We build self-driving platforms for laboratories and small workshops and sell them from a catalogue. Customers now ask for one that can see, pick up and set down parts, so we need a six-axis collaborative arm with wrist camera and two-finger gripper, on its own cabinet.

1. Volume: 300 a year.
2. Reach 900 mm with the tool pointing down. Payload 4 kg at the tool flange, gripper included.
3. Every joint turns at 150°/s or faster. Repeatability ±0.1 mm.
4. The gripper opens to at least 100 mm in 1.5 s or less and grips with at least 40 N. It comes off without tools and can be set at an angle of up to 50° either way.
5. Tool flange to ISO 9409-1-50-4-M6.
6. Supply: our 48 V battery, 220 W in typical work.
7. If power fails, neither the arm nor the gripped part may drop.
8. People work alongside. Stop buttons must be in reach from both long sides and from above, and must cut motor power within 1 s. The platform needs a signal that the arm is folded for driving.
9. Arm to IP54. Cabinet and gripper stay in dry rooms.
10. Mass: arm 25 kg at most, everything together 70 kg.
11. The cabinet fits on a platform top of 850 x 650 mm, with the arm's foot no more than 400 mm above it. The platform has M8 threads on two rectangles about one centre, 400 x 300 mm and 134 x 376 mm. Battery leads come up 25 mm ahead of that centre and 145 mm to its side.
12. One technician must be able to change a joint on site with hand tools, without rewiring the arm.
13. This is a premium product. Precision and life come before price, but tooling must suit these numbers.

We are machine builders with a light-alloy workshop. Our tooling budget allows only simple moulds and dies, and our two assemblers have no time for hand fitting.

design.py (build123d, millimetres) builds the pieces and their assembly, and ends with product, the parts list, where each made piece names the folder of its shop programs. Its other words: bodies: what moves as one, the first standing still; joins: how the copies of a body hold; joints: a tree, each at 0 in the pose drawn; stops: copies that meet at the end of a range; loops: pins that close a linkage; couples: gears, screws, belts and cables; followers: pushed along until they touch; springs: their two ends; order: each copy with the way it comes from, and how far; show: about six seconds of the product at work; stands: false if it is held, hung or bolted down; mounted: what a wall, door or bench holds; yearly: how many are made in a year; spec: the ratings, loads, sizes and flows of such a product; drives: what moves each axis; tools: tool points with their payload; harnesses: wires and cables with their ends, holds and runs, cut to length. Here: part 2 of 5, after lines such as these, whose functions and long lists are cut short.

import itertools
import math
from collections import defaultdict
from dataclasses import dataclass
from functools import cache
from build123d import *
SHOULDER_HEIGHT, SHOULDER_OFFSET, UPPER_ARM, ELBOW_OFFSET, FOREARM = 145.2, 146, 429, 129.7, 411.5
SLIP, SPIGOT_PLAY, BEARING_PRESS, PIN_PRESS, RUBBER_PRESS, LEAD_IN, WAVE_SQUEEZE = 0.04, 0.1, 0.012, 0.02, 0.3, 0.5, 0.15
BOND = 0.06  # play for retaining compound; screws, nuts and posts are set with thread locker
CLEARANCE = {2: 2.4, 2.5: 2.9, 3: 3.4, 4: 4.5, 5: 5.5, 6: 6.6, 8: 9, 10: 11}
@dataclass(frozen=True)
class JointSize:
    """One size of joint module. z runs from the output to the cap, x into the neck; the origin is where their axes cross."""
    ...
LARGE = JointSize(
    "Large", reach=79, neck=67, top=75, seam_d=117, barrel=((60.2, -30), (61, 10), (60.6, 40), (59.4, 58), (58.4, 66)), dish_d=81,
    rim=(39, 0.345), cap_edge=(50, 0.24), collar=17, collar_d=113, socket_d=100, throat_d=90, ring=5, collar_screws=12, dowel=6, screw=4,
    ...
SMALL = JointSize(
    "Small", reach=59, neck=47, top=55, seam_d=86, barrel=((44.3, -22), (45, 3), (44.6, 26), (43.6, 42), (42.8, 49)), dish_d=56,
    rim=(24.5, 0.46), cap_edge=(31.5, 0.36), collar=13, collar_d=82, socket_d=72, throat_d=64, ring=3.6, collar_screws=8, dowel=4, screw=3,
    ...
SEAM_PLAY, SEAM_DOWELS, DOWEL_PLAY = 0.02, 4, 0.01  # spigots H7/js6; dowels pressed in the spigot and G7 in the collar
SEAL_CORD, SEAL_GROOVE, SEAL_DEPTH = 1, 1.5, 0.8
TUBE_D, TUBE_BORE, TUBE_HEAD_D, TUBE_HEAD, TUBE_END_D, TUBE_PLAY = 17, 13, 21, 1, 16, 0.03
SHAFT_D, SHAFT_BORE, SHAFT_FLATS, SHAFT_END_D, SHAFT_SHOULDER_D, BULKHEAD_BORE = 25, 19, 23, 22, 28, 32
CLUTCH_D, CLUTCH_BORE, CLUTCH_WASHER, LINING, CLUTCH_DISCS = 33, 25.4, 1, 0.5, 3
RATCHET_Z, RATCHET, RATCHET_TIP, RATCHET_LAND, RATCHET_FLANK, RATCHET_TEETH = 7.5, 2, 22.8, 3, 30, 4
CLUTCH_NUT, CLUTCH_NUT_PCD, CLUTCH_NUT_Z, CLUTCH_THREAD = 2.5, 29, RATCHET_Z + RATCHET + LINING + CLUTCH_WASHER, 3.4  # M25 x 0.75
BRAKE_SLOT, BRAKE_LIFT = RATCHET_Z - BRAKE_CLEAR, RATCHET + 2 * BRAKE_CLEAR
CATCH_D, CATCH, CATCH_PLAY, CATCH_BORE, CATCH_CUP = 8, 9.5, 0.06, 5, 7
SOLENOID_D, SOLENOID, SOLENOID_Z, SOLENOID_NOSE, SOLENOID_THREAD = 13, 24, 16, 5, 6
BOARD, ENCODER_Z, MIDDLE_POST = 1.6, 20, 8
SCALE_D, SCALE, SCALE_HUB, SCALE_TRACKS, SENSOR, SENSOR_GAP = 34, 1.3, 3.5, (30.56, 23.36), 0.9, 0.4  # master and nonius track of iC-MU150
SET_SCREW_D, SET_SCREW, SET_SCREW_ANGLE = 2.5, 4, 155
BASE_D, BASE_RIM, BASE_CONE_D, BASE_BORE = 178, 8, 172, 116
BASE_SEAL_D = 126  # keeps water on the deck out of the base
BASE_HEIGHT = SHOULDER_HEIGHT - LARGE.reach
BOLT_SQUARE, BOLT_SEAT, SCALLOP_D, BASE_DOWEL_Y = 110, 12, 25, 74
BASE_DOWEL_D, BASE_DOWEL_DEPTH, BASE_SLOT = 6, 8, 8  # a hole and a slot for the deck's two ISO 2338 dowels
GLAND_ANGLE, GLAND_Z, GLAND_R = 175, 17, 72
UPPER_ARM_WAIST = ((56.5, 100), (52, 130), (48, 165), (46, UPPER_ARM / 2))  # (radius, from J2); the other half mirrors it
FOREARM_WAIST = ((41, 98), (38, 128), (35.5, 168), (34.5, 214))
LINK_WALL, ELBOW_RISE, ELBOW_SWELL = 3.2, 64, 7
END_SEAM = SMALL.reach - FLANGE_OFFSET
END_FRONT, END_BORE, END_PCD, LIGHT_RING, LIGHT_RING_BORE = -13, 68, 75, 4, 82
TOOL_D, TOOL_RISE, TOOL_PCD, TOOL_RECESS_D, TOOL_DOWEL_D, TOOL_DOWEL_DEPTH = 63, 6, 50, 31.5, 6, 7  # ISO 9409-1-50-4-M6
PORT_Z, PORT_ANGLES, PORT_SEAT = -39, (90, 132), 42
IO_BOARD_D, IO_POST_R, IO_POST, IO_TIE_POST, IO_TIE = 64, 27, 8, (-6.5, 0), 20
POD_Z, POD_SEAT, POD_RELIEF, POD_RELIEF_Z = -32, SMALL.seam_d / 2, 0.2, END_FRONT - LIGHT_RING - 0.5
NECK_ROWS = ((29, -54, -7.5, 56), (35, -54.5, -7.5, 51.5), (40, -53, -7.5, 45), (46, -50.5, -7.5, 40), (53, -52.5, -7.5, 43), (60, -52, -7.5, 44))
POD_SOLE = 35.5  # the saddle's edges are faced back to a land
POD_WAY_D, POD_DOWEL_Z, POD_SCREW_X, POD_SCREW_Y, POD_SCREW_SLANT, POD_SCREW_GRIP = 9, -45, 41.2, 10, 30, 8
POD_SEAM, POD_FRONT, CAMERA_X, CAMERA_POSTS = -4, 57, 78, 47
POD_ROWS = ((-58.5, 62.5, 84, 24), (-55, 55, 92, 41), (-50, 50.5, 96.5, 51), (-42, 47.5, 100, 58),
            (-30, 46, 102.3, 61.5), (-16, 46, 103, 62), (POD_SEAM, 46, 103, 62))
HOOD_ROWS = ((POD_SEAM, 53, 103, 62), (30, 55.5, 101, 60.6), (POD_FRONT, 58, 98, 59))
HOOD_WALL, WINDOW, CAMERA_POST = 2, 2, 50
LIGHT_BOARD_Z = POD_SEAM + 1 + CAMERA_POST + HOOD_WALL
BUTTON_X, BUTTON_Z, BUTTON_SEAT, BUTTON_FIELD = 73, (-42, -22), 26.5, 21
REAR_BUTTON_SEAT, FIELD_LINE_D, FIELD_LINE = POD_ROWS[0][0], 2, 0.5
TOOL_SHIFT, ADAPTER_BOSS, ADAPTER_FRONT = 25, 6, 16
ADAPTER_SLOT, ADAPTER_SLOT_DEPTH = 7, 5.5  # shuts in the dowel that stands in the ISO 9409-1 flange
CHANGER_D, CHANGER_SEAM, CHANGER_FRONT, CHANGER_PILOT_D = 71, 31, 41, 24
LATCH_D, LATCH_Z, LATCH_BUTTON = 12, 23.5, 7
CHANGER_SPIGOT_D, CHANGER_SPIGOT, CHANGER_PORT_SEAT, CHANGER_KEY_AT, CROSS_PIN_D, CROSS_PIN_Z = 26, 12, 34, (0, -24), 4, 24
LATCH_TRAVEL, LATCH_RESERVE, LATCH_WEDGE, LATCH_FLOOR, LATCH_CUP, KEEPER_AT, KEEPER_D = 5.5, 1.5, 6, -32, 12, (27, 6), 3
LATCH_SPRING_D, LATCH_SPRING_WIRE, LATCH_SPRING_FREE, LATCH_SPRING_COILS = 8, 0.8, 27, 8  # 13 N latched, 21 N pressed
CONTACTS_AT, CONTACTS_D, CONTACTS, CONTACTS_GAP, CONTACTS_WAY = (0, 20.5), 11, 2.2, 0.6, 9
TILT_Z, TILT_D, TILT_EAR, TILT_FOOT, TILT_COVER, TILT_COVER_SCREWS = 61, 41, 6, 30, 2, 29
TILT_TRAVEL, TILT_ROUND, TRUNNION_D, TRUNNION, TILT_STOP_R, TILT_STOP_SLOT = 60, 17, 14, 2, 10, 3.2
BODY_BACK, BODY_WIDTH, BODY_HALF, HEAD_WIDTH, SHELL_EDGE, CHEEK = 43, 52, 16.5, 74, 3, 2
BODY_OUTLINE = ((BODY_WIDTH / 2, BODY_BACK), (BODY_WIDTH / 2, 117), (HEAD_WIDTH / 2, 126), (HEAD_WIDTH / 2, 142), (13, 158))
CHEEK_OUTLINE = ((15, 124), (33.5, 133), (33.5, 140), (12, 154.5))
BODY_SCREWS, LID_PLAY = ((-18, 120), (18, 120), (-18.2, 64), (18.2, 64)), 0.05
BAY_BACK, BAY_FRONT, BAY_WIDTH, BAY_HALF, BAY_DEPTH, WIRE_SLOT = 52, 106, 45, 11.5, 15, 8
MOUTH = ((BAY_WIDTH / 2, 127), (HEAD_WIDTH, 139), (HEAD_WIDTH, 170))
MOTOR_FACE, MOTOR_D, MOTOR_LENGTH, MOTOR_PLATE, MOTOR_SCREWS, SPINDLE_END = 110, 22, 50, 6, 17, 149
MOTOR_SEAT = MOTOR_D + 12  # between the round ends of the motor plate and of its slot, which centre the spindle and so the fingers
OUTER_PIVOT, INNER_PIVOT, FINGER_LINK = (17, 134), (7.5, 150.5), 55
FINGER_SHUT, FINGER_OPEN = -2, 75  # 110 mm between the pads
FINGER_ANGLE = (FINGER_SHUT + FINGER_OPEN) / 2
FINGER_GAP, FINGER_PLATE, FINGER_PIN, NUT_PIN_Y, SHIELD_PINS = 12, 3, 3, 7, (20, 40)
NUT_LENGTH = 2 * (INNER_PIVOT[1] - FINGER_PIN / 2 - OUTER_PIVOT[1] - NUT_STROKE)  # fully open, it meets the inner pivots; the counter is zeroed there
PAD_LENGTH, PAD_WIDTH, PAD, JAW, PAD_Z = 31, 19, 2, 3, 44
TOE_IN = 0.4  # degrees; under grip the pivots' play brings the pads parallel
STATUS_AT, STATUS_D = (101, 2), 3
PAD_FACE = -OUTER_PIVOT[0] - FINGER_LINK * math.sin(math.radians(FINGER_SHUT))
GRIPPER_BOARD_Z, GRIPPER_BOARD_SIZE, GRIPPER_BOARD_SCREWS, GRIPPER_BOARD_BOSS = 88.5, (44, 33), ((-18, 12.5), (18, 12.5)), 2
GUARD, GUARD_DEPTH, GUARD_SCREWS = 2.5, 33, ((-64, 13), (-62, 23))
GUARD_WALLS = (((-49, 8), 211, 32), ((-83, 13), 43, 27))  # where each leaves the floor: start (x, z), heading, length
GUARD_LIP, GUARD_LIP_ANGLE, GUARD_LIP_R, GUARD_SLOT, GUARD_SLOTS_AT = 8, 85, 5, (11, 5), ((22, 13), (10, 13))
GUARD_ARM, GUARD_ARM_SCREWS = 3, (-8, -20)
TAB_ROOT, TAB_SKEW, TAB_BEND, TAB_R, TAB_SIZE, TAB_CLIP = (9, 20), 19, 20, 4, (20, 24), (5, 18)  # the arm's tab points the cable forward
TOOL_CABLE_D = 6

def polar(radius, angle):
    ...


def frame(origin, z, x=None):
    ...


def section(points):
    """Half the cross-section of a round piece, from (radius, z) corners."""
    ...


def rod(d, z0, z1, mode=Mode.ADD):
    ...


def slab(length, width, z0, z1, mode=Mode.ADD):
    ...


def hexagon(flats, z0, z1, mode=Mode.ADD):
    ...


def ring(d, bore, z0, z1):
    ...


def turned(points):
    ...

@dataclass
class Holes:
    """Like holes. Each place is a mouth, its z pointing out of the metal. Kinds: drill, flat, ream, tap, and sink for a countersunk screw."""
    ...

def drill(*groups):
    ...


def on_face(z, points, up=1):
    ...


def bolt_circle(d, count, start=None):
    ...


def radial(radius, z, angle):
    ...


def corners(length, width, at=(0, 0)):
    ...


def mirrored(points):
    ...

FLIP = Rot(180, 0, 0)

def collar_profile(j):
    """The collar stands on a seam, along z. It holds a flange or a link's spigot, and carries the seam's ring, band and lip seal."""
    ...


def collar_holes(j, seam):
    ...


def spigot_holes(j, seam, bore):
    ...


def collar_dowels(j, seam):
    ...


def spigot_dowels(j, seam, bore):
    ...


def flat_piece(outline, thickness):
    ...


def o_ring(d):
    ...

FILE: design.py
def make_ratchet():
    root = CLUTCH_D / 2 - 2
    foot = RATCHET_LAND / 2 + (RATCHET_TIP - root) * math.tan(math.radians(RATCHET_FLANK))
    with BuildPart() as piece:
        with BuildSketch() as outline:
            Circle(CLUTCH_D / 2)
            with PolarLocations(0, RATCHET_TEETH, 45):
                Polygon((root, -foot), (RATCHET_TIP, -RATCHET_LAND / 2), (RATCHET_TIP, RATCHET_LAND / 2), (root, foot), align=None)
            fillet(outline.vertices().filter_by(lambda v: abs(v.Y) > 1), 0.8)
            Circle(SHAFT_D / 2 + 0.1, mode=Mode.SUBTRACT)
        extrude(amount=RATCHET)
    return piece.part


def make_clutch_washer():
    with BuildPart() as piece:
        rod(CLUTCH_D, 0, CLUTCH_WASHER)
        with BuildSketch():
            Circle(SHAFT_D / 2 + 0.1)
            Rectangle(2 * SHAFT_D, SHAFT_FLATS + 0.2, mode=Mode.INTERSECT)
        extrude(amount=CLUTCH_WASHER, mode=Mode.SUBTRACT)
    return piece.part


def make_clutch_lining():
    return ring(CLUTCH_D, CLUTCH_BORE, 0, LINING)


def clutch_spring(j):
    """One disc at its free height, about its middle plane."""
    strip, half = j.discs[0], j.discs[1] / 2
    return turned([(CLUTCH_BORE / 2, -half), (CLUTCH_D / 2, half - strip), (CLUTCH_D / 2, half), (CLUTCH_BORE / 2, strip - half)])


def make_large_clutch_spring():
    return clutch_spring(LARGE)


def make_small_clutch_spring():
    return clutch_spring(SMALL)


def clutch_nut_holes():
    """For a pin spanner."""
    return Holes("drill", 2, CLUTCH_NUT, on_face(CLUTCH_NUT, bolt_circle(CLUTCH_NUT_PCD, 4)), through=True)


def make_clutch_nut():
    with BuildPart() as piece:
        add(ring(CLUTCH_D, SHAFT_D, 0, CLUTCH_NUT))
        drill(clutch_nut_holes())
    return piece.part


def make_solenoid():
    with BuildPart() as piece:
        rod(SOLENOID_D, 0, SOLENOID)
        rod(SOLENOID_THREAD, -SOLENOID_NOSE, 0)
        rod(2.1, -SOLENOID_NOSE, 4, Mode.SUBTRACT)
        rod(6.1, 4, 18 + BRAKE_LIFT, Mode.SUBTRACT)
    return piece.part


def make_solenoid_plunger():
    with BuildPart() as piece:
        rod(2, BRAKE_SLOT - SOLENOID_Z, 4)
        chamfer(piece.edges().sort_by(Axis.Z)[0], 0.3)
        rod(6, 4, 18)
    return piece.part


def scale_thread(shaft_d):
    return Holes("tap", SET_SCREW_D, SET_SCREW + 0.2, [radial(shaft_d / 2 + SET_SCREW, SCALE + SCALE_HUB / 2, 0)], through=True)


def encoder_ring(shaft_d, bore):
    """A magnetic scale at z = 0 on a steel hub. Its poles are 1.5 wide, so its field has fallen to a thousandth at the other ring's sensor."""
    with BuildPart() as piece:
        add(ring(SCALE_D, bore, 0, SCALE))
        add(ring(shaft_d + 2 * SET_SCREW, shaft_d, SCALE, SCALE + SCALE_HUB))
        drill(scale_thread(shaft_d))
    return piece.part


def make_motor_encoder_ring():
    return encoder_ring(SHAFT_END_D, SHAFT_BORE)


def make_output_encoder_ring():
    return encoder_ring(TUBE_END_D, TUBE_END_D)


def set_screw(d, length):
    with BuildPart() as piece:
        rod(d, -length, 0)
        chamfer(piece.edges().sort_by(Axis.Z)[0], LEAD_IN)
        hexagon(d / 2, -1.2, 0, Mode.SUBTRACT)
    return piece.part


def make_tube_grommet():
    bore = TUBE_BORE / 2
    return turned([(bore - 0.8, -3), (bore, -3), (bore + RUBBER_PRESS / 2, -2), (bore + RUBBER_PRESS / 2, 0),
                   (bore + 2, 0), (bore + 2, 0.8), (bore, 0.8), (bore - 0.8, 0)])


def make_board_link():
    with BuildPart() as piece:
        slab(4, 8, 0, MIDDLE_POST)
    return piece.part


# ======== Base and links
BASE_SEAM = Pos(0, 0, BASE_HEIGHT)
GLAND_SEAT = radial(GLAND_R, GLAND_Z, GLAND_ANGLE)


@cache
def base_outside():
    with BuildPart() as body:
        revolve(section([(0, 0), (BASE_D / 2, 0), (BASE_D / 2 - 0.3, BASE_RIM - 1), (BASE_CONE_D / 2, BASE_RIM + 1),
                         (LARGE.seam_d / 2 + 0.5, BASE_HEIGHT - 4),
                         (LARGE.seam_d / 2, BASE_HEIGHT), (0, BASE_HEIGHT)]), Axis.Z)
        for angle in range(45, 360, 90):  # scallops for the bolts
            with BuildSketch(Plane.XY.offset(BOLT_SEAT + 1.5).rotated((0, 0, angle))):
                with Locations((BOLT_SQUARE / math.sqrt(2) + 10, 0)):
                    SlotCenterToCenter(20, SCALLOP_D)
            extrude(amount=BASE_HEIGHT - BOLT_SEAT, taper=-5, mode=Mode.SUBTRACT)
    return body.part


def base_holes():
    bolts = corners(BOLT_SQUARE, BOLT_SQUARE)
    return {"seats": Holes("flat", 22, 1.5, on_face(BOLT_SEAT + 1.5, bolts)),
            "bolts": Holes("drill", CLEARANCE[10], BOLT_SEAT + 1.5, on_face(0, bolts, -1), through=True),
            "dowel": Holes("ream", BASE_DOWEL_D, BASE_DOWEL_DEPTH, on_face(0, [(0, BASE_DOWEL_Y)], -1)),
            "gland seat": Holes("flat", 25, 18, [GLAND_SEAT * Pos(0, 0, 18)]),
            "gland": Holes("tap", 16, 21, [GLAND_SEAT], through=True)}


def base_slot():
    """It points at the round hole, so the second dowel clocks the base and the dowels' distance may stray."""
    with BuildSketch() as outline:
        with Locations((0, -BASE_DOWEL_Y)):
            SlotOverall(BASE_SLOT, BASE_DOWEL_D + SLIP, rotation=90)
    return outline.sketch


def make_base():
    with BuildPart() as piece:
        add(base_outside())
        add(BASE_SEAM * turned(collar_profile(LARGE)))
        Cone(BASE_BORE / 2, LARGE.throat_d / 2, BASE_HEIGHT, align=(Align.CENTER, Align.CENTER, Align.MIN), mode=Mode.SUBTRACT)
        add(ring(BASE_SEAL_D + SEAL_GROOVE, BASE_SEAL_D - SEAL_GROOVE, 0, SEAL_DEPTH), mode=Mode.SUBTRACT)
        extrude(base_slot(), BASE_DOWEL_DEPTH, mode=Mode.SUBTRACT)
        drill(*base_holes().values(), collar_holes(LARGE, BASE_SEAM), collar_dowels(LARGE, BASE_SEAM))
    return piece.part


def make_base_seal():
    return o_ring(BASE_SEAL_D)


@dataclass(frozen=True)
class Link:
    """A waisted tube along z, with a spigot for a collar at each of its two seams."""

    joint: JointSize
    start: float
    end: float
    waist: tuple

    seams = property(lambda link: [Pos(0, 0, link.start) * Rot(0, 0, 90), Pos(0, 0, link.end) * Rot(0, 0, 90) * FLIP])
    bore = property(lambda link: link.joint.socket_d - 4 * link.joint.screw)

    def both_halves(self, points):
        return [*points, *((r, self.start + self.end - z) for r, z in points[-2::-1])]


UPPER_LINK = Link(LARGE, LARGE.neck, UPPER_ARM - LARGE.neck, UPPER_ARM_WAIST)
FORE_LINK = Link(SMALL, ELBOW_RISE, FOREARM - SMALL.neck, FOREARM_WAIST)


def spindle_body(side):
    """A round body whose side flows through (radius, z) points."""
    with BuildPart() as body:
        with BuildSketch(Plane.XZ):
            with BuildLine():
                Spline(*side)
                Polyline(side[-1], (0, side[-1][1]), (0, side[0][1]), side[0])
            make_face()
        revolve(axis=Axis.Z)
    return body.part


def link_outside(link):
    return spindle_body(link.both_halves([(link.joint.seam_d / 2, link.start + link.joint.collar), *link.waist]))


def link_room(link, past=0):
    start = link.start + link.joint.collar + 4
    with BuildPart() as room:
        add(spindle_body(link.both_halves([(link.bore / 2, start), (link.waist[0][0] - LINK_WALL - 4, start + 18),
                                           *((r - LINK_WALL, z) for r, z in link.waist[1:])])))
        rod(link.bore, link.start - past, start)
        rod(link.bore, link.start + link.end - start, link.end + past)
    return room.part


def link_spigot_profile(j):
    r = (j.socket_d - SEAM_PLAY) / 2
    return [(0, 0), (r - LEAD_IN, 0), (r, LEAD_IN), (r, j.collar), (0, j.collar)]


def link_holes(link):
    return [holes(link.joint, seam, link.bore) for holes in (spigot_holes, spigot_dowels) for seam in link.seams]


def waisted_link(link):
    with BuildPart() as piece:
        add(link_outside(link))
        for seam in link.seams:
            add(seam * turned(link_spigot_profile(link.joint)))
        add(link_room(link), mode=Mode.SUBTRACT)
        drill(*link_holes(link))
    return piece.part


def make_upper_arm():
    return waisted_link(UPPER_LINK)


def make_forearm():
    return waisted_link(FORE_LINK)


ELBOW_REACH = ELBOW_OFFSET - LARGE.reach
ELBOW_SEAMS = {LARGE: frame((0, -ELBOW_REACH, 0), (0, -1, 0), (0, 0, 1)), SMALL: FORE_LINK.seams[0]}


@cache
def elbow_body(large_d, small_d, swell=0):
    """Round sections that turn a quarter circle from J3's seam to the forearm's."""
    with BuildPart() as body:
        for angle in range(0, 91, 15):
            c, s = polar(1, angle)
            inner, outer = (Vector(0, -ELBOW_REACH + (ELBOW_REACH + side * small_d / 2) * s, ELBOW_RISE - (ELBOW_RISE + side * large_d / 2) * c)
                            for side in (-1, 1))
            across = (outer - inner).normalized()
            outer -= across * 8 * s * s * c * c * 2
            with BuildSketch(Plane(origin=(inner + outer) / 2, x_dir=-across, z_dir=Vector(1, 0, 0).cross(across))):
                Circle((outer - inner).length / 2 + 2 * swell * s * c)
        loft()
    return body.part


def make_elbow():
    with BuildPart() as piece:
        add(elbow_body(LARGE.seam_d, SMALL.seam_d))
        add(elbow_body(LARGE.throat_d, SMALL.throat_d, ELBOW_SWELL), mode=Mode.SUBTRACT)
        for j, seam in ELBOW_SEAMS.items():
            add(seam * turned(collar_profile(j)))
            drill(collar_holes(j, seam), collar_dowels(j, seam))
    return piece.part


# ======== End module and camera pod
END_COLLAR = Pos(0, 0, END_SEAM) * FLIP
END_SCREWS = bolt_circle(END_PCD, 6, 0)
POD_SEAT_AT, POD_DOWEL_AT = radial(POD_SEAT, POD_Z, 0), radial(POD_SEAT, POD_DOWEL_Z, 0)
# The pod's saddle is located by a dowel and drawn down by two screws from inside; they slant so that a straight driver reaches them through the collar
POD_SCREWS = [Pos(POD_SCREW_X, side * POD_SCREW_Y, POD_Z - 2) * Rot(0, -90 - POD_SCREW_SLANT, 0) for side in (1, -1)]
IO_POSTS = bolt_circle(2 * IO_POST_R, 2)


def end_shell_profile():
    j, step = SMALL, END_FRONT - LIGHT_RING
    root, *collar = [(r, END_SEAM - z) for r, z in collar_profile(j)]
    return [root, *reversed(collar), (j.seam_d / 2, END_SEAM), (j.seam_d / 2, step),
            (LIGHT_RING_BORE / 2 - 0.1, step), (LIGHT_RING_BORE / 2 - 0.1, END_FRONT),
            (END_BORE / 2 + 0.3, END_FRONT), (END_BORE / 2, END_FRONT - 0.3), (END_BORE / 2, END_SEAM)]


def end_shell_holes():
    outside = SMALL.seam_d / 2
    return {"pod": Holes("drill", POD_WAY_D, 10, [POD_SEAT_AT], through=True),
            "pod's dowel": Holes("ream", 3.02, 10, [POD_DOWEL_AT], through=True),
            "pod's screw heads": Holes("flat", 7.5, 8, [at * Pos(0, 0, POD_SCREW_GRIP + 8) for at in POD_SCREWS]),
            "pod's screws": Holes("drill", 4.3, POD_SCREW_GRIP + 2, [at * Pos(0, 0, POD_SCREW_GRIP) for at in POD_SCREWS], through=True),
            "flange": Holes("tap", 3, 8, on_face(END_FRONT, END_SCREWS)),
            "port seats": Holes("flat", 13, outside - PORT_SEAT, [radial(outside, PORT_Z, angle) for angle in PORT_ANGLES]),
            "ports": Holes("tap", 8, 9, [radial(PORT_SEAT, PORT_Z, angle) for angle in PORT_ANGLES], through=True),
            "light windows": Holes("flat", 14, LIGHT_RING, on_face(END_FRONT, bolt_circle(END_PCD, 6))),
            "light wells": Holes("flat", 10, 2 * LIGHT_RING, on_face(END_FRONT, bolt_circle(END_BORE + 2, 6))),
            "collar": collar_holes(SMALL, END_COLLAR), "dowels": collar_dowels(SMALL, END_COLLAR)}


def make_end_shell():
    with BuildPart() as piece:
        revolve(section(end_shell_profile()), Axis.Z)
        drill(*end_shell_holes().values())
    return piece.part


def make_light_ring():
    return ring(SMALL.seam_d, LIGHT_RING_BORE, 0, LIGHT_RING)


def tool_flange_profile():
    rim, pilot, boss, recess = SMALL.seam_d / 2, (END_BORE - SLIP) / 2, (TOOL_D - SLIP) / 2, TOOL_RECESS_D / 2
    return [(0, END_FRONT - 1.2), (pilot - 0.3, END_FRONT - 1.2), (pilot, END_FRONT - 0.9), (pilot, END_FRONT),
            (rim, END_FRONT), (rim, -TOOL_RISE - 1.5), (rim - 1.5, -TOOL_RISE),
            (boss, -TOOL_RISE), (boss, -LEAD_IN), (boss - LEAD_IN, 0), (recess + LEAD_IN, 0),
            (recess, -LEAD_IN), (recess, -TOOL_RISE), (0, -TOOL_RISE)]


def tool_flange_holes():
    return {"tool": Holes("tap", 6, 9.5, on_face(0, bolt_circle(TOOL_PCD, 4))),
            "dowel": Holes("ream", TOOL_DOWEL_D, TOOL_DOWEL_DEPTH, on_face(0, [(TOOL_PCD / 2, 0)])),
            "shell": Holes("sink", 3, -END_FRONT - TOOL_RISE, on_face(-TOOL_RISE, END_SCREWS), through=True),
            "posts": Holes("tap", 3, 7, on_face(END_FRONT - 1.2, IO_POSTS, -1))}


def make_tool_flange():
    with BuildPart() as piece:
        revolve(section(tool_flange_profile()), Axis.Z)
        drill(*tool_flange_holes().values())
    return piece.part


def make_io_board():
    with BuildPart() as piece:
        rod(IO_BOARD_D, 0, BOARD)
        with Locations(*IO_POSTS, IO_TIE_POST):
            rod(3.2, 0, BOARD, Mode.SUBTRACT)
    return piece.part


def pod_section(z, low, high, width, wall=0, fullness=0.42):
    with BuildSketch(Plane.XY.offset(z)) as outline:
        x0, x1, y, draft = low + wall, high - wall, width / 2 - wall, 0.012 * width
        Polygon((x0, 0), (x0 + draft, -y), (x1 - draft, -y), (x1, 0), (x1 - draft, y), (x0 + draft, y), align=None)
        fillet(outline.vertices().filter_by(lambda v: abs(v.Y) > 1), fullness * min(high - low, width) - wall)
    return outline.sketch


def neck_section(x, back, front, width):
    """Round behind and fuller in front; both ends have draft from the parting, y = 0."""
    with BuildSketch(Plane.YZ.offset(x)) as outline:
        y, draft = width / 2, 0.012 * width
        Polygon((0, back), (y, back + draft), (y, front - draft), (0, front), (-y, front - draft), (-y, back + draft), align=None)
        fillet(outline.vertices().filter_by(lambda v: abs(v.X) > 1 and v.Y > POD_Z), 0.25 * width)
        fillet(outline.vertices().filter_by(lambda v: abs(v.X) > 1 and v.Y < POD_Z), 0.45 * width)
    return outline.sketch


@cache
def pod_outside():
    with BuildPart() as body:
        loft([pod_section(*row) for row in POD_ROWS])
        loft([neck_section(*row) for row in NECK_ROWS])
    return body.part


def pod_room(past=0):
    """Cored from the front."""
    low, high = POD_ROWS[-1][1] + 4.5, POD_ROWS[-1][2] - 4.5
    with BuildPart() as room:
        loft([pod_section(*row)
              for row in ((-51, low + 11, high - 13, 30), (-42, low + 3, high - 5, 38), (-28, low + 0.5, high - 1, 39), (POD_SEAM, low, high, 40))],
             ruled=True)
        if past:
            extrude(pod_section(POD_SEAM, low, high, 40), past)
    return room.part


BUTTON_SEATS = [*(frame((BUTTON_X, side * BUTTON_SEAT, z), (0, side, 0), (0, 0, 1)) for side in (1, -1) for z in BUTTON_Z),
                frame((BUTTON_X, 0, REAR_BUTTON_SEAT), (0, 0, -1), (0, 1, 0))]
CAMERA_POST_PLACES = [(CAMERA_X, side * CAMERA_POSTS / 2) for side in (1, -1)]


def pod_holes():
    return {"wires": Holes("drill", POD_WAY_D, 15, [POD_SEAT_AT * Pos(0, 0, -0.5) * FLIP], through=True),
            "dowel": Holes("ream", 3 - PIN_PRESS, 5, [POD_DOWEL_AT * FLIP]),
            "foot": Holes("tap", 4, 11, [at * Pos(0, 0, 1.5) for at in POD_SCREWS]),
            "posts": Holes("tap", 3, 6, on_face(POD_SEAM, CAMERA_POST_PLACES)),
            "buttons": Holes("tap", 12, 13, BUTTON_SEATS, through=True)}


def button_field(side):
    with BuildSketch(Plane(origin=(BUTTON_X, side * BUTTON_SEAT, sum(BUTTON_Z) / 2), x_dir=(0, 0, 1), z_dir=(0, side, 0))) as field:
        SlotCenterToCenter(BUTTON_Z[1] - BUTTON_Z[0] + 4, BUTTON_FIELD)
    return field.sketch


def field_lines():
    """The edges of the button fields run on round the pod's back as two fine grooves: the centres of the ball that cuts them."""
    lines = []
    for side in (1, -1):
        rays = [Axis((BUTTON_X + side * (BUTTON_FIELD / 2 - 1), 0, BUTTON_Z[0]), (0, *polar(1, angle))) for angle in range(160, 381, 10)]
        hits = [max(pod_outside().find_intersection_points(ray), key=lambda hit: hit[0].dot(ray.direction)) for ray in rays]
        lines.append(Spline([at + Vector(0, normal.Y, normal.Z).normalized() * (FIELD_LINE_D / 2 - FIELD_LINE) for at, normal in hits]))
    return lines


def make_pod_shell():
    with BuildPart() as piece:
        add(pod_outside())
        rod(2 * POD_SEAT, END_SEAM - 5, 0, Mode.SUBTRACT)  # the saddle; it clears the light ring and the tool flange
        rod(2 * (POD_SEAT + POD_RELIEF), POD_RELIEF_Z, 0, Mode.SUBTRACT)
        slab(2 * POD_SOLE, 2 * POD_SEAT, END_SEAM - 5, 0, Mode.SUBTRACT)
        add(pod_room(), mode=Mode.SUBTRACT)
        for side in (1, -1):
            extrude(button_field(side), 10, mode=Mode.SUBTRACT)
        for line in field_lines():
            with BuildSketch(Plane(origin=line @ 0, x_dir=(line % 0).cross(Vector(1, 0, 0)), z_dir=line % 0)):
                Circle(FIELD_LINE_D / 2)
            sweep(path=line, mode=Mode.SUBTRACT)
        drill(*pod_holes().values())
    return piece.part


def hood_forms(wall=0):
    """The hood proper, and the chin under it."""
    chin = POD_ROWS[-1][1]
    with BuildPart() as hood:
        loft([pod_section(*row, wall=wall) for row in HOOD_ROWS])
    with BuildPart() as lower:
        loft([pod_section(POD_SEAM, chin + 0.5, chin + 22, 42, wall, 0.28), pod_section(POD_FRONT - 3 - wall, chin + 2, chin + 22, 40, wall, 0.28)])
    return hood.part, lower.part


def hood_room():
    (hood, chin), bulkhead = hood_forms(HOOD_WALL), Plane.XY.offset(LIGHT_BOARD_Z - HOOD_WALL)
    with BuildPart() as room:
        add(chin)
        split(bisect_by=Plane(origin=(HOOD_ROWS[-1][1] - 1, 0, LIGHT_BOARD_Z), z_dir=(1, 0, 0.05)), keep=Keep.BOTTOM)
        for form in (hood, chin):
            add(form.split(bulkhead, Keep.BOTTOM))
        with BuildSketch(bulkhead):  # for the lens and the light's wires
            with Locations((CAMERA_X, 0)):
                RectangleRounded(33, 22, 6)
            with Locations(*CAMERA_POST_PLACES):
                Circle(CLEARANCE[3] / 2)
        extrude(amount=HOOD_WALL)
    return room.part


def hood_outside():
    with BuildPart() as body:
        add(list(hood_forms()))
        loft([pod_section(z, *HOOD_ROWS[-1][1:], wall=wall) for z, wall in ((LIGHT_BOARD_Z, HOOD_WALL), (POD_FRONT, HOOD_WALL - 0.25))],
             mode=Mode.SUBTRACT)
        extrude(pod_section(*HOOD_ROWS[-1], wall=1.2), -WINDOW, mode=Mode.SUBTRACT)
    return body.part


def make_pod_hood():
    with BuildPart() as piece:
        add(hood_outside())
        add(hood_room(), mode=Mode.SUBTRACT)
    return piece.part


def make_pod_window():
    return flat_piece(pod_section(0, *HOOD_ROWS[-1][1:], wall=1.4), WINDOW)

def make_light_board():
    with BuildPart() as piece:
        with BuildSketch():
            RectangleRounded(34, 53.5, 15)
            Circle(9, mode=Mode.SUBTRACT)
            with Locations((0, CAMERA_POSTS / 2), (0, -CAMERA_POSTS / 2)):
                Circle(1.6, mode=Mode.SUBTRACT)
        extrude(amount=BOARD)
    return piece.part


def make_camera():
    with BuildPart() as piece:
        with BuildSketch():
            SlotCenterToCenter(CAMERA_POSTS, 8, rotation=90)
            with Locations((0, CAMERA_POSTS / 2), (0, -CAMERA_POSTS / 2)):
                Circle(1.6, mode=Mode.SUBTRACT)
        extrude(amount=1)
        slab(22, 28, 0, 26)
        rod(16, 26, 55)
        rod(12, 53, 55, Mode.SUBTRACT)
    return piece.part


def make_teach_button():
    with BuildPart() as piece:
        rod(14, 0, 2.5)
        chamfer(piece.edges().sort_by(Axis.Z)[-1], 1)
        rod(8.5, 2.5, 3.5)
        rod(12, -11, 0)
    return piece.part


def make_tool_socket():
    """M8 panel socket."""
    with BuildPart() as piece:
        hexagon(10, 0, 1.5)
        rod(8, -8, 6)
    return piece.part


def make_socket_cap():
    with BuildPart() as piece:
        hexagon(11, 1.5, 7.5)
        rod(8, 1.5, 6.5, Mode.SUBTRACT)
    return piece.part


# ======== Adapter, changer and gripper
def adapter_holes():
    screws = bolt_circle(TOOL_PCD, 4)
    return {"heads": Holes("flat", 11, 7, on_face(ADAPTER_FRONT, screws)),
            "screws": Holes("drill", CLEARANCE[6], ADAPTER_FRONT - 7, on_face(ADAPTER_FRONT - 7, screws), through=True),
            "changer": Holes("tap", 6, ADAPTER_FRONT, on_face(ADAPTER_FRONT, [(x - TOOL_SHIFT, y) for x, y in screws]), through=True),
            "guard": Holes("tap", 3, 7, [frame((x, -TOOL_D / 2, (ADAPTER_BOSS + ADAPTER_FRONT) / 2), (0, -1, 0)) for x in GUARD_ARM_SCREWS])}


def adapter_slot():
    """It points at the pilot, so the pilot centres the adapter and the dowel only clocks it."""
    with BuildSketch() as outline:
        with Locations((TOOL_PCD / 2, 0)):
            SlotOverall(ADAPTER_SLOT, TOOL_DOWEL_D + SLIP)
    return outline.sketch


def adapter_body():
    with BuildPart() as body:
        with BuildSketch(Plane.XY.offset(ADAPTER_BOSS)):
            with Locations((-TOOL_SHIFT / 2, 0)):
                SlotCenterToCenter(TOOL_SHIFT, TOOL_D)
        extrude(amount=ADAPTER_FRONT - ADAPTER_BOSS)
        rod(TOOL_D - 2, 0, ADAPTER_BOSS)
        rod(TOOL_RECESS_D - SLIP, -3, 0)
        with Locations((-TOOL_SHIFT, 0)):
            rod(CHANGER_PILOT_D, ADAPTER_FRONT - 3, ADAPTER_FRONT, Mode.SUBTRACT)
    return body.part


def make_adapter_plate():
    with BuildPart() as piece:
        add(adapter_body())
        extrude(adapter_slot(), ADAPTER_SLOT_DEPTH, mode=Mode.SUBTRACT)
        drill(*adapter_holes().values())
    return piece.part


# Quick changer: a sprung bolt wedges itself over the cross pin in the head's spigot and draws the faces together; pressed in, it lets the pin go.
LATCH_AT = frame((0, 0, LATCH_Z), (1, 0, 0), (0, 0, 1))


def changer_base_profile():
    rim, pilot, socket, floor = CHANGER_D / 2, (CHANGER_PILOT_D - SLIP) / 2, CHANGER_SPIGOT_D / 2, CHANGER_SEAM - CHANGER_SPIGOT - 0.5
    return [(0, ADAPTER_FRONT - 2.5), (pilot - LEAD_IN, ADAPTER_FRONT - 2.5), (pilot, ADAPTER_FRONT - 2),
            (pilot, ADAPTER_FRONT), (rim - 1, ADAPTER_FRONT), (rim, ADAPTER_FRONT + 1), (rim, CHANGER_SEAM - 0.8), (rim - 0.8, CHANGER_SEAM),
            (socket + LEAD_IN, CHANGER_SEAM), (socket, CHANGER_SEAM - LEAD_IN), (socket, floor), (0, floor)]


def changer_base_holes():
    screws, rim, height = bolt_circle(TOOL_PCD, 4), CHANGER_D / 2, CHANGER_SEAM - ADAPTER_FRONT
    return {"heads": Holes("flat", 11, 7, on_face(CHANGER_SEAM, screws)),
            "screws": Holes("drill", CLEARANCE[6], height - 7, on_face(CHANGER_SEAM - 7, screws), through=True),
            "key": Holes("ream", 4 - PIN_PRESS, 7, on_face(CHANGER_SEAM, [CHANGER_KEY_AT])),
            "keeper": Holes("ream", KEEPER_D - PIN_PRESS, height, on_face(CHANGER_SEAM, [KEEPER_AT]), through=True),
            "contacts": Holes("flat", CONTACTS_D, CONTACTS + CONTACTS_GAP / 2, on_face(CHANGER_SEAM, [CONTACTS_AT])),
            "wires": Holes("drill", CONTACTS_WAY, height, on_face(CHANGER_SEAM, [CONTACTS_AT]), through=True),
            "latch": Holes("flat", LATCH_D, rim - LATCH_FLOOR, [radial(rim, LATCH_Z, 0)]),
            "seat": Holes("flat", 12, rim - CHANGER_PORT_SEAT, [radial(rim, LATCH_Z, 90)]),
            "socket": Holes("tap", 8, CHANGER_PORT_SEAT - CONTACTS_AT[1] - 2, [radial(CHANGER_PORT_SEAT, LATCH_Z, 90)], through=True)}


def make_changer_base():
    with BuildPart() as piece:
        revolve(section(changer_base_profile()), Axis.Z)
        drill(*changer_base_holes().values())
    return piece.part


def changer_head_profile():
    rim, spigot, end = CHANGER_D / 2, (CHANGER_SPIGOT_D - SLIP) / 2, CHANGER_SEAM - CHANGER_SPIGOT
    return [(0, end), (spigot - 0.8, end), (spigot, end + 0.8), (spigot, CHANGER_SEAM), (rim - 0.8, CHANGER_SEAM), (rim, CHANGER_SEAM + 0.8),
            (rim, CHANGER_FRONT - LEAD_IN), (rim - LEAD_IN, CHANGER_FRONT), (0, CHANGER_FRONT)]


EAR_SCREWS = corners(TILT_FOOT - 14, BODY_WIDTH + TILT_EAR)
FORK_WIDTH, FORK_ROOT, WIRE_CHANNEL_Z = LATCH_D + 0.4, LATCH_Z + LATCH_D / 2 + 0.5, CHANGER_SEAM + 3.5


def changer_head_holes():
    height = CHANGER_FRONT - CHANGER_SEAM
    return {"ears": Holes("sink", 3, height, on_face(CHANGER_SEAM, EAR_SCREWS, -1), through=True),
            "key": Holes("ream", 4 + SLIP, 6, on_face(CHANGER_SEAM, [CHANGER_KEY_AT], -1)),
            "contacts": Holes("flat", CONTACTS_D, CONTACTS + CONTACTS_GAP / 2, on_face(CHANGER_SEAM, [CONTACTS_AT], -1)),
            "wires": Holes("drill", CONTACTS_WAY, height, on_face(CHANGER_SEAM, [CONTACTS_AT], -1), through=True),
            "cross pin": Holes("ream", CROSS_PIN_D - PIN_PRESS, CHANGER_SPIGOT_D, [radial(CHANGER_SPIGOT_D / 2, CROSS_PIN_Z, 90)], through=True)}


def wire_channel():
    with BuildSketch(Plane.XY.offset(WIRE_CHANNEL_Z)) as outline:
        SlotCenterPoint((0, CONTACTS_AT[1] / 2), CONTACTS_AT, CONTACTS_WAY + 1)
    return outline.sketch


def make_changer_head():
    with BuildPart() as piece:
        revolve(section(changer_head_profile()), Axis.Z)
        slab(CHANGER_D, FORK_WIDTH, ADAPTER_FRONT, FORK_ROOT, Mode.SUBTRACT)
        extrude(wire_channel(), CHANGER_FRONT - WIRE_CHANNEL_Z, mode=Mode.SUBTRACT)
        drill(*changer_head_holes().values())
    return piece.part


def latch_profile():
    r, cup, back, button = (LATCH_D - CATCH_PLAY) / 2, (LATCH_SPRING_D + 0.5) / 2, LATCH_FLOOR + LATCH_TRAVEL, CHANGER_D / 2 + LATCH_BUTTON
    return [(cup, back), (r - LEAD_IN, back), (r, back + LEAD_IN), (r, button - 1), (r - 1, button), (0, button),
            (0, back + LATCH_CUP), (cup, back + LATCH_CUP)]


def latch_hook():
    """The gap for the cross pin, across the bolt: x toward the gripper, y toward the button."""
    r, slope, centre = CROSS_PIN_D / 2, math.radians(LATCH_WEDGE), CROSS_PIN_Z - LATCH_Z
    wedge, floor = centre + r / math.cos(slope), centre - r - 0.7
    root, nose, mouth = -r - LATCH_RESERVE - 0.5, LATCH_TRAVEL - r - 0.4, LATCH_TRAVEL + r + 0.6
    with BuildSketch() as outline:
        Polygon((floor, root), (wedge + root * math.tan(slope), root), (wedge + nose * math.tan(slope), nose), (LATCH_D, nose), (LATCH_D, mouth),
                (floor, mouth), align=None)
        fillet(outline.vertices().filter_by(lambda v: v.X < 0 or v.Y < 0), r + 0.05)
    return outline.sketch


KEEPER_FLAT = (KEEPER_AT[0] - KEEPER_D / 2 - LATCH_RESERVE, KEEPER_AT[0] + KEEPER_D / 2 + LATCH_TRAVEL + 0.5, KEEPER_AT[1] - KEEPER_D / 2 - 0.1)


def make_changer_latch():
    start, end, height = KEEPER_FLAT
    with BuildPart() as piece:
        revolve(section(latch_profile()), Axis.Z)
        extrude(Plane.XZ * latch_hook(), LATCH_D, both=True, mode=Mode.SUBTRACT)
        with Locations((0, -height - 2)):  # the keeper pin lies on this flat: the bolt neither turns nor falls out
            slab(LATCH_D, 4, start, end, Mode.SUBTRACT)
    return piece.part


def make_latch_spring():
    return ring(LATCH_SPRING_D, LATCH_SPRING_D - 2 * LATCH_SPRING_WIRE, 0, LATCH_TRAVEL + LATCH_CUP)


def make_contact_pads():
    with BuildPart() as piece:
        rod(CONTACTS_D - BOND, 0, CONTACTS)
    return piece.part


def make_spring_contacts():
    with BuildPart() as piece:
        rod(CONTACTS_D - BOND, 0, CONTACTS)
        with GridLocations(2.54, 2.54, 2, 2):
            rod(1, -CONTACTS_GAP, 0)
    return piece.part


def make_tool_plug():
    """Angled M8 plug; its cable leaves along y."""
    with BuildPart() as piece:
        rod(13, 1.5, 18)
        fillet(piece.edges().sort_by(Axis.Z)[-1], 2)
        with Locations(frame((0, 0, 11.5), (0, 1, 0))):
            rod(11, 0, 16)
            rod(9.5, 16, 24)
            for z in (17.5, 20, 22.5):  # ribs of the bend relief
                rod(10.6, z, z + 1.2)
        rod(8, 1.5, 6.5, Mode.SUBTRACT)
    return piece.part


# The gripper tilts on the ears' trunnions and is set by hand. Under each cover an M6 screw (6 kN) clamps the ear to the body:
# together they hold 20 N m, where gripper and load ask 4. A pin in the body meets the ends of the ear's slot.
def tilt_ear_holes():
    """The ear lies flat here: the tilt axis is z, and its foot points to -y."""
    return {"body": Holes("sink", 6, TILT_EAR + TRUNNION, on_face(TILT_EAR, [(0, 0)]), through=True),
            "cover": Holes("tap", 2.5, TILT_EAR, on_face(TILT_EAR, bolt_circle(TILT_COVER_SCREWS, 2, 0)), through=True),
            "foot": Holes("tap", 3, 7.5, [frame((x, CHANGER_FRONT - TILT_Z, TILT_EAR / 2), (0, -1, 0)) for x, _ in EAR_SCREWS[:2]])}


def tilt_stop_slot():
    with BuildSketch() as slot:
        with BuildLine(mode=Mode.PRIVATE):
            arc = CenterArc((0, 0), TILT_STOP_R, -90 - TILT_TRAVEL + 0.5, 2 * TILT_TRAVEL - 1)
        SlotArc(arc, TILT_STOP_SLOT)
    return slot.sketch


def tilt_ear_body():
    foot = CHANGER_FRONT - TILT_Z
    with BuildPart() as body:
        with BuildSketch():
            with BuildLine():
                ThreePointArc(polar(TILT_D / 2, -15), (0, TILT_D / 2), polar(TILT_D / 2, 195))
                Polyline(polar(TILT_D / 2, 195), (-TILT_FOOT / 2, foot), (TILT_FOOT / 2, foot), polar(TILT_D / 2, -15))
            make_face()
        extrude(amount=TILT_EAR)
        rod(TRUNNION_D - SPIGOT_PLAY, -TRUNNION, 0)
    return body.part


def make_tilt_ear():
    with BuildPart() as piece:
        add(tilt_ear_body())
        extrude(tilt_stop_slot(), TILT_EAR, dir=(0, 0, 1), mode=Mode.SUBTRACT)
        drill(*tilt_ear_holes().values())
    return piece.part


def make_tilt_cover():
    with BuildPart() as piece:
        rod(TILT_D - 1.5, 0, TILT_COVER)
        with Locations(*bolt_circle(TILT_COVER_SCREWS, 2, 0)):
            rod(CLEARANCE[2.5], 0, TILT_COVER, Mode.SUBTRACT)
    return piece.part


# The gripper's pieces lie flat: x across the fingers, y toward the tips, z = 0 on the spindle's axis, each shell with its outside down.
# The upper shell is the whole body, with unbroken sides; the lower one is let into its underside, and carries the board and the lower pivots.
PIVOTS = mirrored([OUTER_PIVOT, INNER_PIVOT])
GRIPPER_BOARD_PLACES = [(x, GRIPPER_BOARD_Z + y) for x, y in GRIPPER_BOARD_SCREWS]
FINGER_ROOM = FINGER_GAP / 2 + FINGER_PLATE + 0.2
TILT_SIDES = [frame((side * BODY_WIDTH / 2, TILT_Z, 0), (side, 0, 0), (0, 1, 0)) for side in (1, -1)]


def both_sides(points, radius):
    with BuildSketch() as outline:
        Polygon(*mirrored(points), align=None)
        fillet(outline.vertices(), radius)
    return outline.sketch


def gripper_outline():
    with BuildSketch() as outline:
        Polygon(*mirrored(BODY_OUTLINE), align=None)
        fillet(outline.vertices().filter_by(lambda v: v.Y > BODY_BACK), 9)
        fillet(outline.vertices().group_by(Axis.Y)[0], 4)
    return outline.sketch


def cheek_outline():
    return both_sides(CHEEK_OUTLINE, 6)


def lid_outline(play=0):
    with BuildSketch() as outline:
        add(both_sides([(BAY_WIDTH / 2, BAY_BACK), *MOUTH], 3.5))
        if play:
            offset(amount=-play)
    return outline.sketch


@cache
def gripper_outside(rounded):
    with BuildPart() as body:
        extrude(gripper_outline(), BODY_HALF, both=True)
        if rounded:
            fillet(body.edges().filter_by(lambda e: abs(e.center().Z) > BODY_HALF - 0.1), SHELL_EDGE)
            with BuildSketch(Plane.YZ):  # the back is round about the tilt axis
                with Locations((TILT_Z, 0)):
                    Rectangle(TILT_D, TILT_D, align=(Align.MAX, Align.CENTER))
                    Circle(TILT_ROUND, mode=Mode.SUBTRACT)
            extrude(amount=BODY_WIDTH, both=True, mode=Mode.SUBTRACT)
        with BuildPart(mode=Mode.PRIVATE) as cheek:
            extrude(cheek_outline(), -BODY_HALF - CHEEK)
            if rounded:
                fillet(cheek.edges().group_by(Axis.Z)[0], CHEEK)
        add(cheek.part)
    return body.part


def upper_shell_body(rounded=True):
    nose = MOTOR_D / 2 + 1
    with BuildPart() as body:
        add(gripper_outside(rounded))
        extrude(Pos(0, 0, BAY_HALF) * lid_outline(), BODY_HALF, mode=Mode.SUBTRACT)
        with BuildSketch(Plane.XY.offset(-BAY_HALF)):  # motor and board, the motor plate, and the wires from the changer
            add(both_sides([(15, BAY_BACK), (15, TILT_Z + 8), (BAY_WIDTH / 2, TILT_Z + 8), (BAY_WIDTH / 2, BAY_FRONT), (nose, BAY_FRONT),
                            (nose, MOTOR_FACE + MOTOR_PLATE)], 3.5))
            with Locations((0, MOTOR_FACE + MOTOR_PLATE / 2)):
                SlotCenterToCenter(MOTOR_SEAT, MOTOR_PLATE + 0.1)
            with Locations((0, BAY_BACK)):
                Rectangle(WIRE_SLOT, 2 * (BAY_BACK - BODY_BACK) + 2)
        extrude(amount=2 * BODY_HALF, mode=Mode.SUBTRACT)
        with BuildSketch(Plane.XY.offset(-FINGER_ROOM)):  # nut and fingers
            add(both_sides([(nose, MOTOR_FACE), (nose, 124.5), *MOUTH[1:]], 3.5))
        extrude(amount=2 * BODY_HALF, mode=Mode.SUBTRACT)
    return body.part


def lower_shell_body(rounded=True):
    with BuildPart() as body:
        extrude(Pos(0, 0, -FINGER_ROOM) * lid_outline(LID_PLAY), -BODY_HALF)
        add(gripper_outside(rounded), mode=Mode.INTERSECT)
        with BuildSketch(Plane.XY.offset(-BAY_HALF)):  # the face that seats in the upper shell
            Polygon(*mirrored([(HEAD_WIDTH, 0), (HEAD_WIDTH, MOUTH[0][1] + 2)]), align=None)
        extrude(amount=BAY_HALF, mode=Mode.SUBTRACT)
        with Locations((0, GRIPPER_BOARD_Z)):
            slab(BODY_WIDTH, GRIPPER_BOARD_SIZE[1] + 2, GRIPPER_BOARD_BOSS - BAY_DEPTH, 0, Mode.SUBTRACT)
        with BuildSketch():  # room under the board
            with Locations((0, GRIPPER_BOARD_Z - 3)):
                RectangleRounded(BAY_WIDTH - 3, 23, 3.5)
        extrude(amount=-BAY_DEPTH, mode=Mode.SUBTRACT)
    return body.part


def gripper_shell_holes(lower):
    holes = {"pivots": Holes("ream", FINGER_PIN + 0.05, 5.3, on_face(-FINGER_ROOM, PIVOTS))}
    if lower:
        return holes | {"screws": Holes("sink", 3, BODY_HALF - BAY_HALF, on_face(-BODY_HALF, BODY_SCREWS, -1), through=True),
                        "board": Holes("tap", 2.5, BODY_HALF - BAY_DEPTH + GRIPPER_BOARD_BOSS,
                                       on_face(GRIPPER_BOARD_BOSS - BAY_DEPTH, GRIPPER_BOARD_PLACES), through=True)}
    status, seat = frame((-BODY_WIDTH / 2, STATUS_AT[0], -STATUS_AT[1]), (-1, 0, 0)), TRUNNION + 0.3
    return holes | {"screws": Holes("tap", 3, 6, on_face(BAY_HALF, BODY_SCREWS)),
                    "trunnions": Holes("flat", TRUNNION_D, seat, TILT_SIDES),
                    "clamp screws": Holes("tap", 6, 9, [at * Pos(0, 0, -seat) for at in TILT_SIDES], through=True),
                    "stop pins": Holes("ream", 3 - PIN_PRESS, 6, [at * Pos(-TILT_STOP_R, 0) for at in TILT_SIDES]),
                    "status": Holes("drill", STATUS_D, (BODY_WIDTH - BAY_WIDTH) / 2 + 0.2, [status], through=True)}


def make_lower_gripper_shell():
    with BuildPart() as piece:
        add(lower_shell_body())
        drill(*gripper_shell_holes(True).values())
    return piece.part


def make_upper_gripper_shell():
    with BuildPart() as piece:
        add(upper_shell_body())
        drill(*gripper_shell_holes(False).values())
    return piece.part


def make_status_window():
    return dowel(STATUS_D - BOND, 4)


def make_gripper_board():
    with BuildPart() as piece:
        with BuildSketch():
            RectangleRounded(*GRIPPER_BOARD_SIZE, 3)
            with Locations(*GRIPPER_BOARD_SCREWS):
                Circle(1.35, mode=Mode.SUBTRACT)
        extrude(amount=BOARD)
    return piece.part


def motor_plate_body():
    with BuildPart() as body:
        with BuildSketch():
            with Locations((0, MOTOR_PLATE / 2)):
                SlotCenterToCenter(MOTOR_SEAT, MOTOR_PLATE)
        extrude(amount=BAY_HALF - 0.1, both=True)
    return body.part


def motor_plate_holes():
    front = frame((0, MOTOR_PLATE, 0), (0, 1, 0), (1, 0, 0))
    return {"spindle": Holes("drill", 8, MOTOR_PLATE, [front], through=True),
            "screws": Holes("drill", CLEARANCE[2.5], MOTOR_PLATE, [front * Pos(*at) for at in bolt_circle(MOTOR_SCREWS, 2, 0)], through=True)}


def make_motor_plate():
    with BuildPart() as piece:
        add(motor_plate_body())
        drill(*motor_plate_holes().values())
    return piece.part


def gripper_motor_threads():
    return Holes("tap", 2.5, 6, on_face(0, bolt_circle(MOTOR_SCREWS, 2, 0)), through=True)


def make_gripper_motor():
    with BuildPart() as piece:
        rod(MOTOR_D, -MOTOR_LENGTH, 0)
        rod(6.1, -4, 0, Mode.SUBTRACT)
        rod(12.1, -8.1, -3.9, Mode.SUBTRACT)  # its thrust bearing
        drill(gripper_motor_threads())
    return piece.part


def make_gripper_spindle():
    with BuildPart() as piece:
        rod(6, -4, SPINDLE_END - MOTOR_FACE)
        rod(12, -8, -4)
    return piece.part


def drive_nut_holes():
    return {"pins": Holes("ream", FINGER_PIN - PIN_PRESS, FINGER_GAP - 0.4,
                          on_face(FINGER_GAP / 2 - 0.2, [(NUT_PIN_Y, 0), (-NUT_PIN_Y, 0)]), through=True),
            "spindle": Holes("tap", 6, NUT_LENGTH, [frame((0, NUT_LENGTH / 2, 0), (0, 1, 0))], through=True)}


def drive_nut_body():
    with BuildPart() as body:
        with BuildSketch():
            RectangleRounded(2 * NUT_PIN_Y + 7, NUT_LENGTH, 2)
        extrude(amount=FINGER_GAP / 2 - 0.2, both=True)
    return body.part


def make_drive_nut():
    with BuildPart() as piece:
        add(drive_nut_body())
        drill(*drive_nut_holes().values())
    return piece.part


def finger_link_holes(outer):
    points = [(0, 0), (0, FINGER_LINK), *((2, y) for y in SHIELD_PINS if outer)]
    return Holes("ream", FINGER_PIN - PIN_PRESS, FINGER_PLATE, on_face(FINGER_PLATE, points), through=True)


CRANK_NEAR = OUTER_PIVOT[0] - NUT_PIN_Y
CRANK_FAR = CRANK_NEAR / math.cos(math.radians(FINGER_OPEN - FINGER_ANGLE)) + 0.1
CRANK_SLOT = FINGER_PIN + 0.05  # hardened and ground: the hardened pin presses on it with 1150 MPa at most, half of what makes it yield
CRANK_SLOT_ENDS = CRANK_NEAR - 0.25, CRANK_FAR + 0.05


def crank_slot(stock=0):
    with BuildSketch() as slot:
        with Locations(polar(sum(CRANK_SLOT_ENDS) / 2, 180 + FINGER_ANGLE)):
            SlotCenterToCenter(CRANK_SLOT_ENDS[1] - CRANK_SLOT_ENDS[0], CRANK_SLOT - 2 * stock, rotation=FINGER_ANGLE)
    return slot.sketch


def outer_link_outline():
    """Along y from its pivot; the slotted crank takes the nut's pin."""
    with BuildSketch() as outline:
        with Locations((0, FINGER_LINK / 2)):
            SlotCenterToCenter(FINGER_LINK, 9, rotation=90)
        Polygon((0, 0), (4.5, 0), (7, 14), (7, FINGER_LINK - 8), (4.5, FINGER_LINK), (0, FINGER_LINK), align=None)
        with Locations(polar(CRANK_FAR / 2, 180 + FINGER_ANGLE)):
            SlotCenterToCenter(CRANK_FAR, 7.2, rotation=FINGER_ANGLE)
    return outline.sketch


def inner_link_outline():
    with BuildSketch() as outline:
        with Locations((0, FINGER_LINK / 2)):
            SlotCenterToCenter(FINGER_LINK, 7.5, rotation=90)
    return outline.sketch


def make_outer_link():
    with BuildPart() as piece:
        extrude(outer_link_outline(), FINGER_PLATE)
        extrude(crank_slot(), FINGER_PLATE, mode=Mode.SUBTRACT)
        drill(finger_link_holes(True))
    return piece.part


def make_inner_link():
    with BuildPart() as piece:
        extrude(inner_link_outline(), FINGER_PLATE)
        drill(finger_link_holes(False))
    return piece.part


def shield_holes():
    return Holes("drill", FINGER_PIN + 0.1, FINGER_GAP, on_face(FINGER_GAP / 2, [(2, y) for y in SHIELD_PINS]), through=True)


def finger_shield_body():
    with BuildPart() as body:
        with BuildSketch() as outline:
            Polygon((-2, 6), (5.5, 6), (7.5, 14), (7.5, FINGER_LINK - 6.5), (-2, FINGER_LINK - 6.5), align=None)
            fillet(outline.vertices(), 1)
        extrude(amount=FINGER_GAP / 2, both=True)
    return body.part


def make_finger_shield():
    with BuildPart() as piece:
        add(finger_shield_body())
        drill(shield_holes())
    return piece.part


TIP_PIVOT = (INNER_PIVOT[0] - OUTER_PIVOT[0], INNER_PIVOT[1] - OUTER_PIVOT[1])
BLADE_FACE, BLADE = PAD_FACE + PAD + JAW, 5
JAW_SCREW, JAW_PIN = -6, 4
JAW_SEAT = Pos(BLADE_FACE, PAD_Z + PAD_LENGTH / 2) * Rot(0, 0, TOE_IN) * Pos(0, -PAD_LENGTH / 2)


def fingertip_holes():
    screw_at, pin_at = (JAW_SEAT * frame((BLADE, y, 0), (1, 0, 0)) for y in (JAW_SCREW, JAW_PIN))
    return {"pivots": Holes("ream", FINGER_PIN + 0.05, FINGER_GAP - 0.4, on_face(FINGER_GAP / 2 - 0.2, [(0, 0), TIP_PIVOT]), through=True),
            "jaw": Holes("sink", 3, BLADE, [screw_at], through=True), "jaw pin": Holes("ream", FINGER_PIN + 0.05, BLADE, [pin_at], through=True)}


def fingertip_body():
    x, y = TIP_PIVOT
    blade = [tuple((JAW_SEAT * Pos(*corner)).position)[:2] for corner in ((BLADE, y + 10 - PAD_Z), (BLADE, 10), (0, 10), (0, y + 8 - PAD_Z))]
    with BuildPart() as body:
        with BuildSketch() as outline:
            Polygon((-2.5, -4.5), (4.5, -4.5), (4.5, 6), *blade, (x - 4, y + 3), (x - 4, y - 2), align=None)
            fillet(outline.vertices().filter_by(lambda v: v.Y < PAD_Z), 3.5)
        extrude(amount=FINGER_GAP / 2 - 0.2, both=True)
    return body.part


def make_fingertip():
    with BuildPart() as piece:
        add(fingertip_body())
        drill(*fingertip_holes().values())
    return piece.part


def pad_outline():
    with BuildSketch() as outline:
        SlotOverall(PAD_LENGTH, PAD_WIDTH)
    return outline.sketch


def jaw_holes():
    return [Holes("tap", 3, JAW, on_face(JAW, [(JAW_SCREW, 0)]), through=True),
            Holes("ream", FINGER_PIN - PIN_PRESS, JAW, on_face(JAW, [(JAW_PIN, 0)]), through=True)]


def make_jaw_plate():
    with BuildPart() as piece:
        extrude(pad_outline(), JAW)
        drill(*jaw_holes())
    return piece.part


def make_finger_pad():
    return flat_piece(pad_outline(), PAD)


CLIP_REACH = 9  # from the cable to the clip's screw


def cable_guard_holes():
    return Holes("drill", CLEARANCE[4], GUARD, on_face(GUARD, GUARD_SCREWS), through=True)


GUARD_ROOTS = [Pos(*start) * Rot(0, 0, heading) for start, heading, _ in GUARD_WALLS]


def guard_floor():
    (a, b), (c, d) = ((start, (Vector(start) + polar(length, heading))) for start, heading, length in GUARD_WALLS)
    with BuildSketch() as floor:
        Polygon(a, b, (-82, -11), (-91, 6), c, d, (-58, 35), (-48, 28), (-45, 11), align=None)
        fillet(floor.vertices().filter_by(lambda v: all((v.center() - Vector(end)).length > 0.1 for end in (a, b, c, d))), 4)
    return floor.sketch


def make_cable_guard():
    """A deep channel of bent sheet. Its floor lies flat on top here, the walls pointing down; the rear wall's end is bent round the tip."""
    with BuildPart() as piece:
        extrude(guard_floor(), GUARD, dir=(0, 0, 1))
        for root, (_, _, length), (along, down) in zip(GUARD_ROOTS, GUARD_WALLS, GUARD_SLOTS_AT):
            with BuildSketch(Plane(root * Plane.YZ.location)) as bent:
                Polygon((-1, 0), (GUARD, 0), (GUARD, GUARD - GUARD_DEPTH), (2 * GUARD, GUARD - GUARD_DEPTH), (2 * GUARD, GUARD), (-1, GUARD), align=None)
                fillet(bent.vertices().sort_by_distance((2 * GUARD, GUARD))[0], 2 * GUARD)
                fillet(bent.vertices().sort_by_distance((GUARD, 0))[0], GUARD)
            extrude(amount=length)
            with BuildSketch(Plane(root * Plane.XZ.location)):
                with Locations((along, -down)):
                    SlotOverall(*GUARD_SLOT)
            extrude(amount=-2 * GUARD, mode=Mode.SUBTRACT)
        with BuildSketch(Plane(GUARD_ROOTS[0]).offset(-GUARD - 1)):
            with BuildLine():
                corner = JernArc((GUARD_WALLS[0][2], 1.5 * GUARD), (1, 0), GUARD_LIP_R + GUARD / 2, -GUARD_LIP_ANGLE)
                PolarLine(corner @ 1, GUARD_LIP, -GUARD_LIP_ANGLE)
            trace(line_width=GUARD)
        extrude(amount=GUARD_DEPTH - 2 * GUARD - 1, dir=(0, 0, -1))
        drill(cable_guard_holes())
    return piece.part


TAB_AT = Pos(*TAB_ROOT) * Rot(0, 0, TAB_SKEW)
TAB_CLIP_AT = TAB_AT * Pos(0, 0, GUARD_ARM + TAB_R) * Rot(TAB_BEND, 0, 0) * Pos(*TAB_CLIP, -TAB_R) * Rot(0, 0, 90)


def guard_arm_holes():
    screws = [(x, (ADAPTER_BOSS + ADAPTER_FRONT) / 2) for x in GUARD_ARM_SCREWS]
    return {"adapter": Holes("drill", CLEARANCE[3], GUARD_ARM, on_face(GUARD_ARM, screws), through=True),
            "guard": Holes("tap", 4, GUARD_ARM, on_face(GUARD_ARM, GUARD_SCREWS), through=True),
            "clip": Holes("tap", 3, GUARD_ARM, [TAB_CLIP_AT * Pos(0, CLIP_REACH)], through=True)}


def guard_arm_flat():
    root, back, front = [(TAB_AT * Pos(side * TAB_SIZE[0] / 2, 0)).position for side in (1, -1)], ADAPTER_BOSS - 1, ADAPTER_FRONT - 0.2
    with BuildSketch() as flat:
        Polygon((-70, back), (25, back), *root, (-4, front), (-44, front), (-56, 29), (-68, 29), align=None)
        fillet(flat.vertices().filter_by(lambda v: all((v.center() - end).length > 0.1 for end in root)), 4)
    return flat.sketch


def make_guard_arm():
    """Carries the guard and the cable's clip on the far side of the adapter"""
    width, length = TAB_SIZE
    with BuildPart() as piece:
        with BuildSketch(Plane(TAB_AT * Plane.YZ.location)):
            with BuildLine():
                corner = JernArc((0, GUARD_ARM / 2), (1, 0), TAB_R + GUARD_ARM / 2, TAB_BEND)
                PolarLine(corner @ 1, length, TAB_BEND)
            trace(line_width=GUARD_ARM)
        extrude(amount=width / 2, both=True)
        fillet(piece.edges().filter_by(lambda e: abs(e.length - GUARD_ARM) < 0.01).sort_by(Axis.Z)[-2:], 4)
        extrude(guard_arm_flat(), GUARD_ARM, dir=(0, 0, 1))
        drill(*guard_arm_holes().values())
    return piece.part


def make_cable_clip():
    """P-clip on z = 0; the cable runs along x."""
    with BuildPart() as piece:
        with Locations((0, CLIP_REACH / 2 + 2)):
            slab(10, CLIP_REACH + 4, 0, 2.4)
        with Locations(frame((0, 0, TOOL_CABLE_D / 2 + 1.2), (1, 0, 0))):
            rod(TOOL_CABLE_D + 2.3, -5, 5)
            rod(TOOL_CABLE_D, -5, 5, Mode.SUBTRACT)
        with Locations((0, CLIP_REACH)):
            rod(CLEARANCE[3], 0, 3, Mode.SUBTRACT)
    return piece.part


STRAP_BORE = 2 * FOREARM_WAIST[-1][0] + 0.5
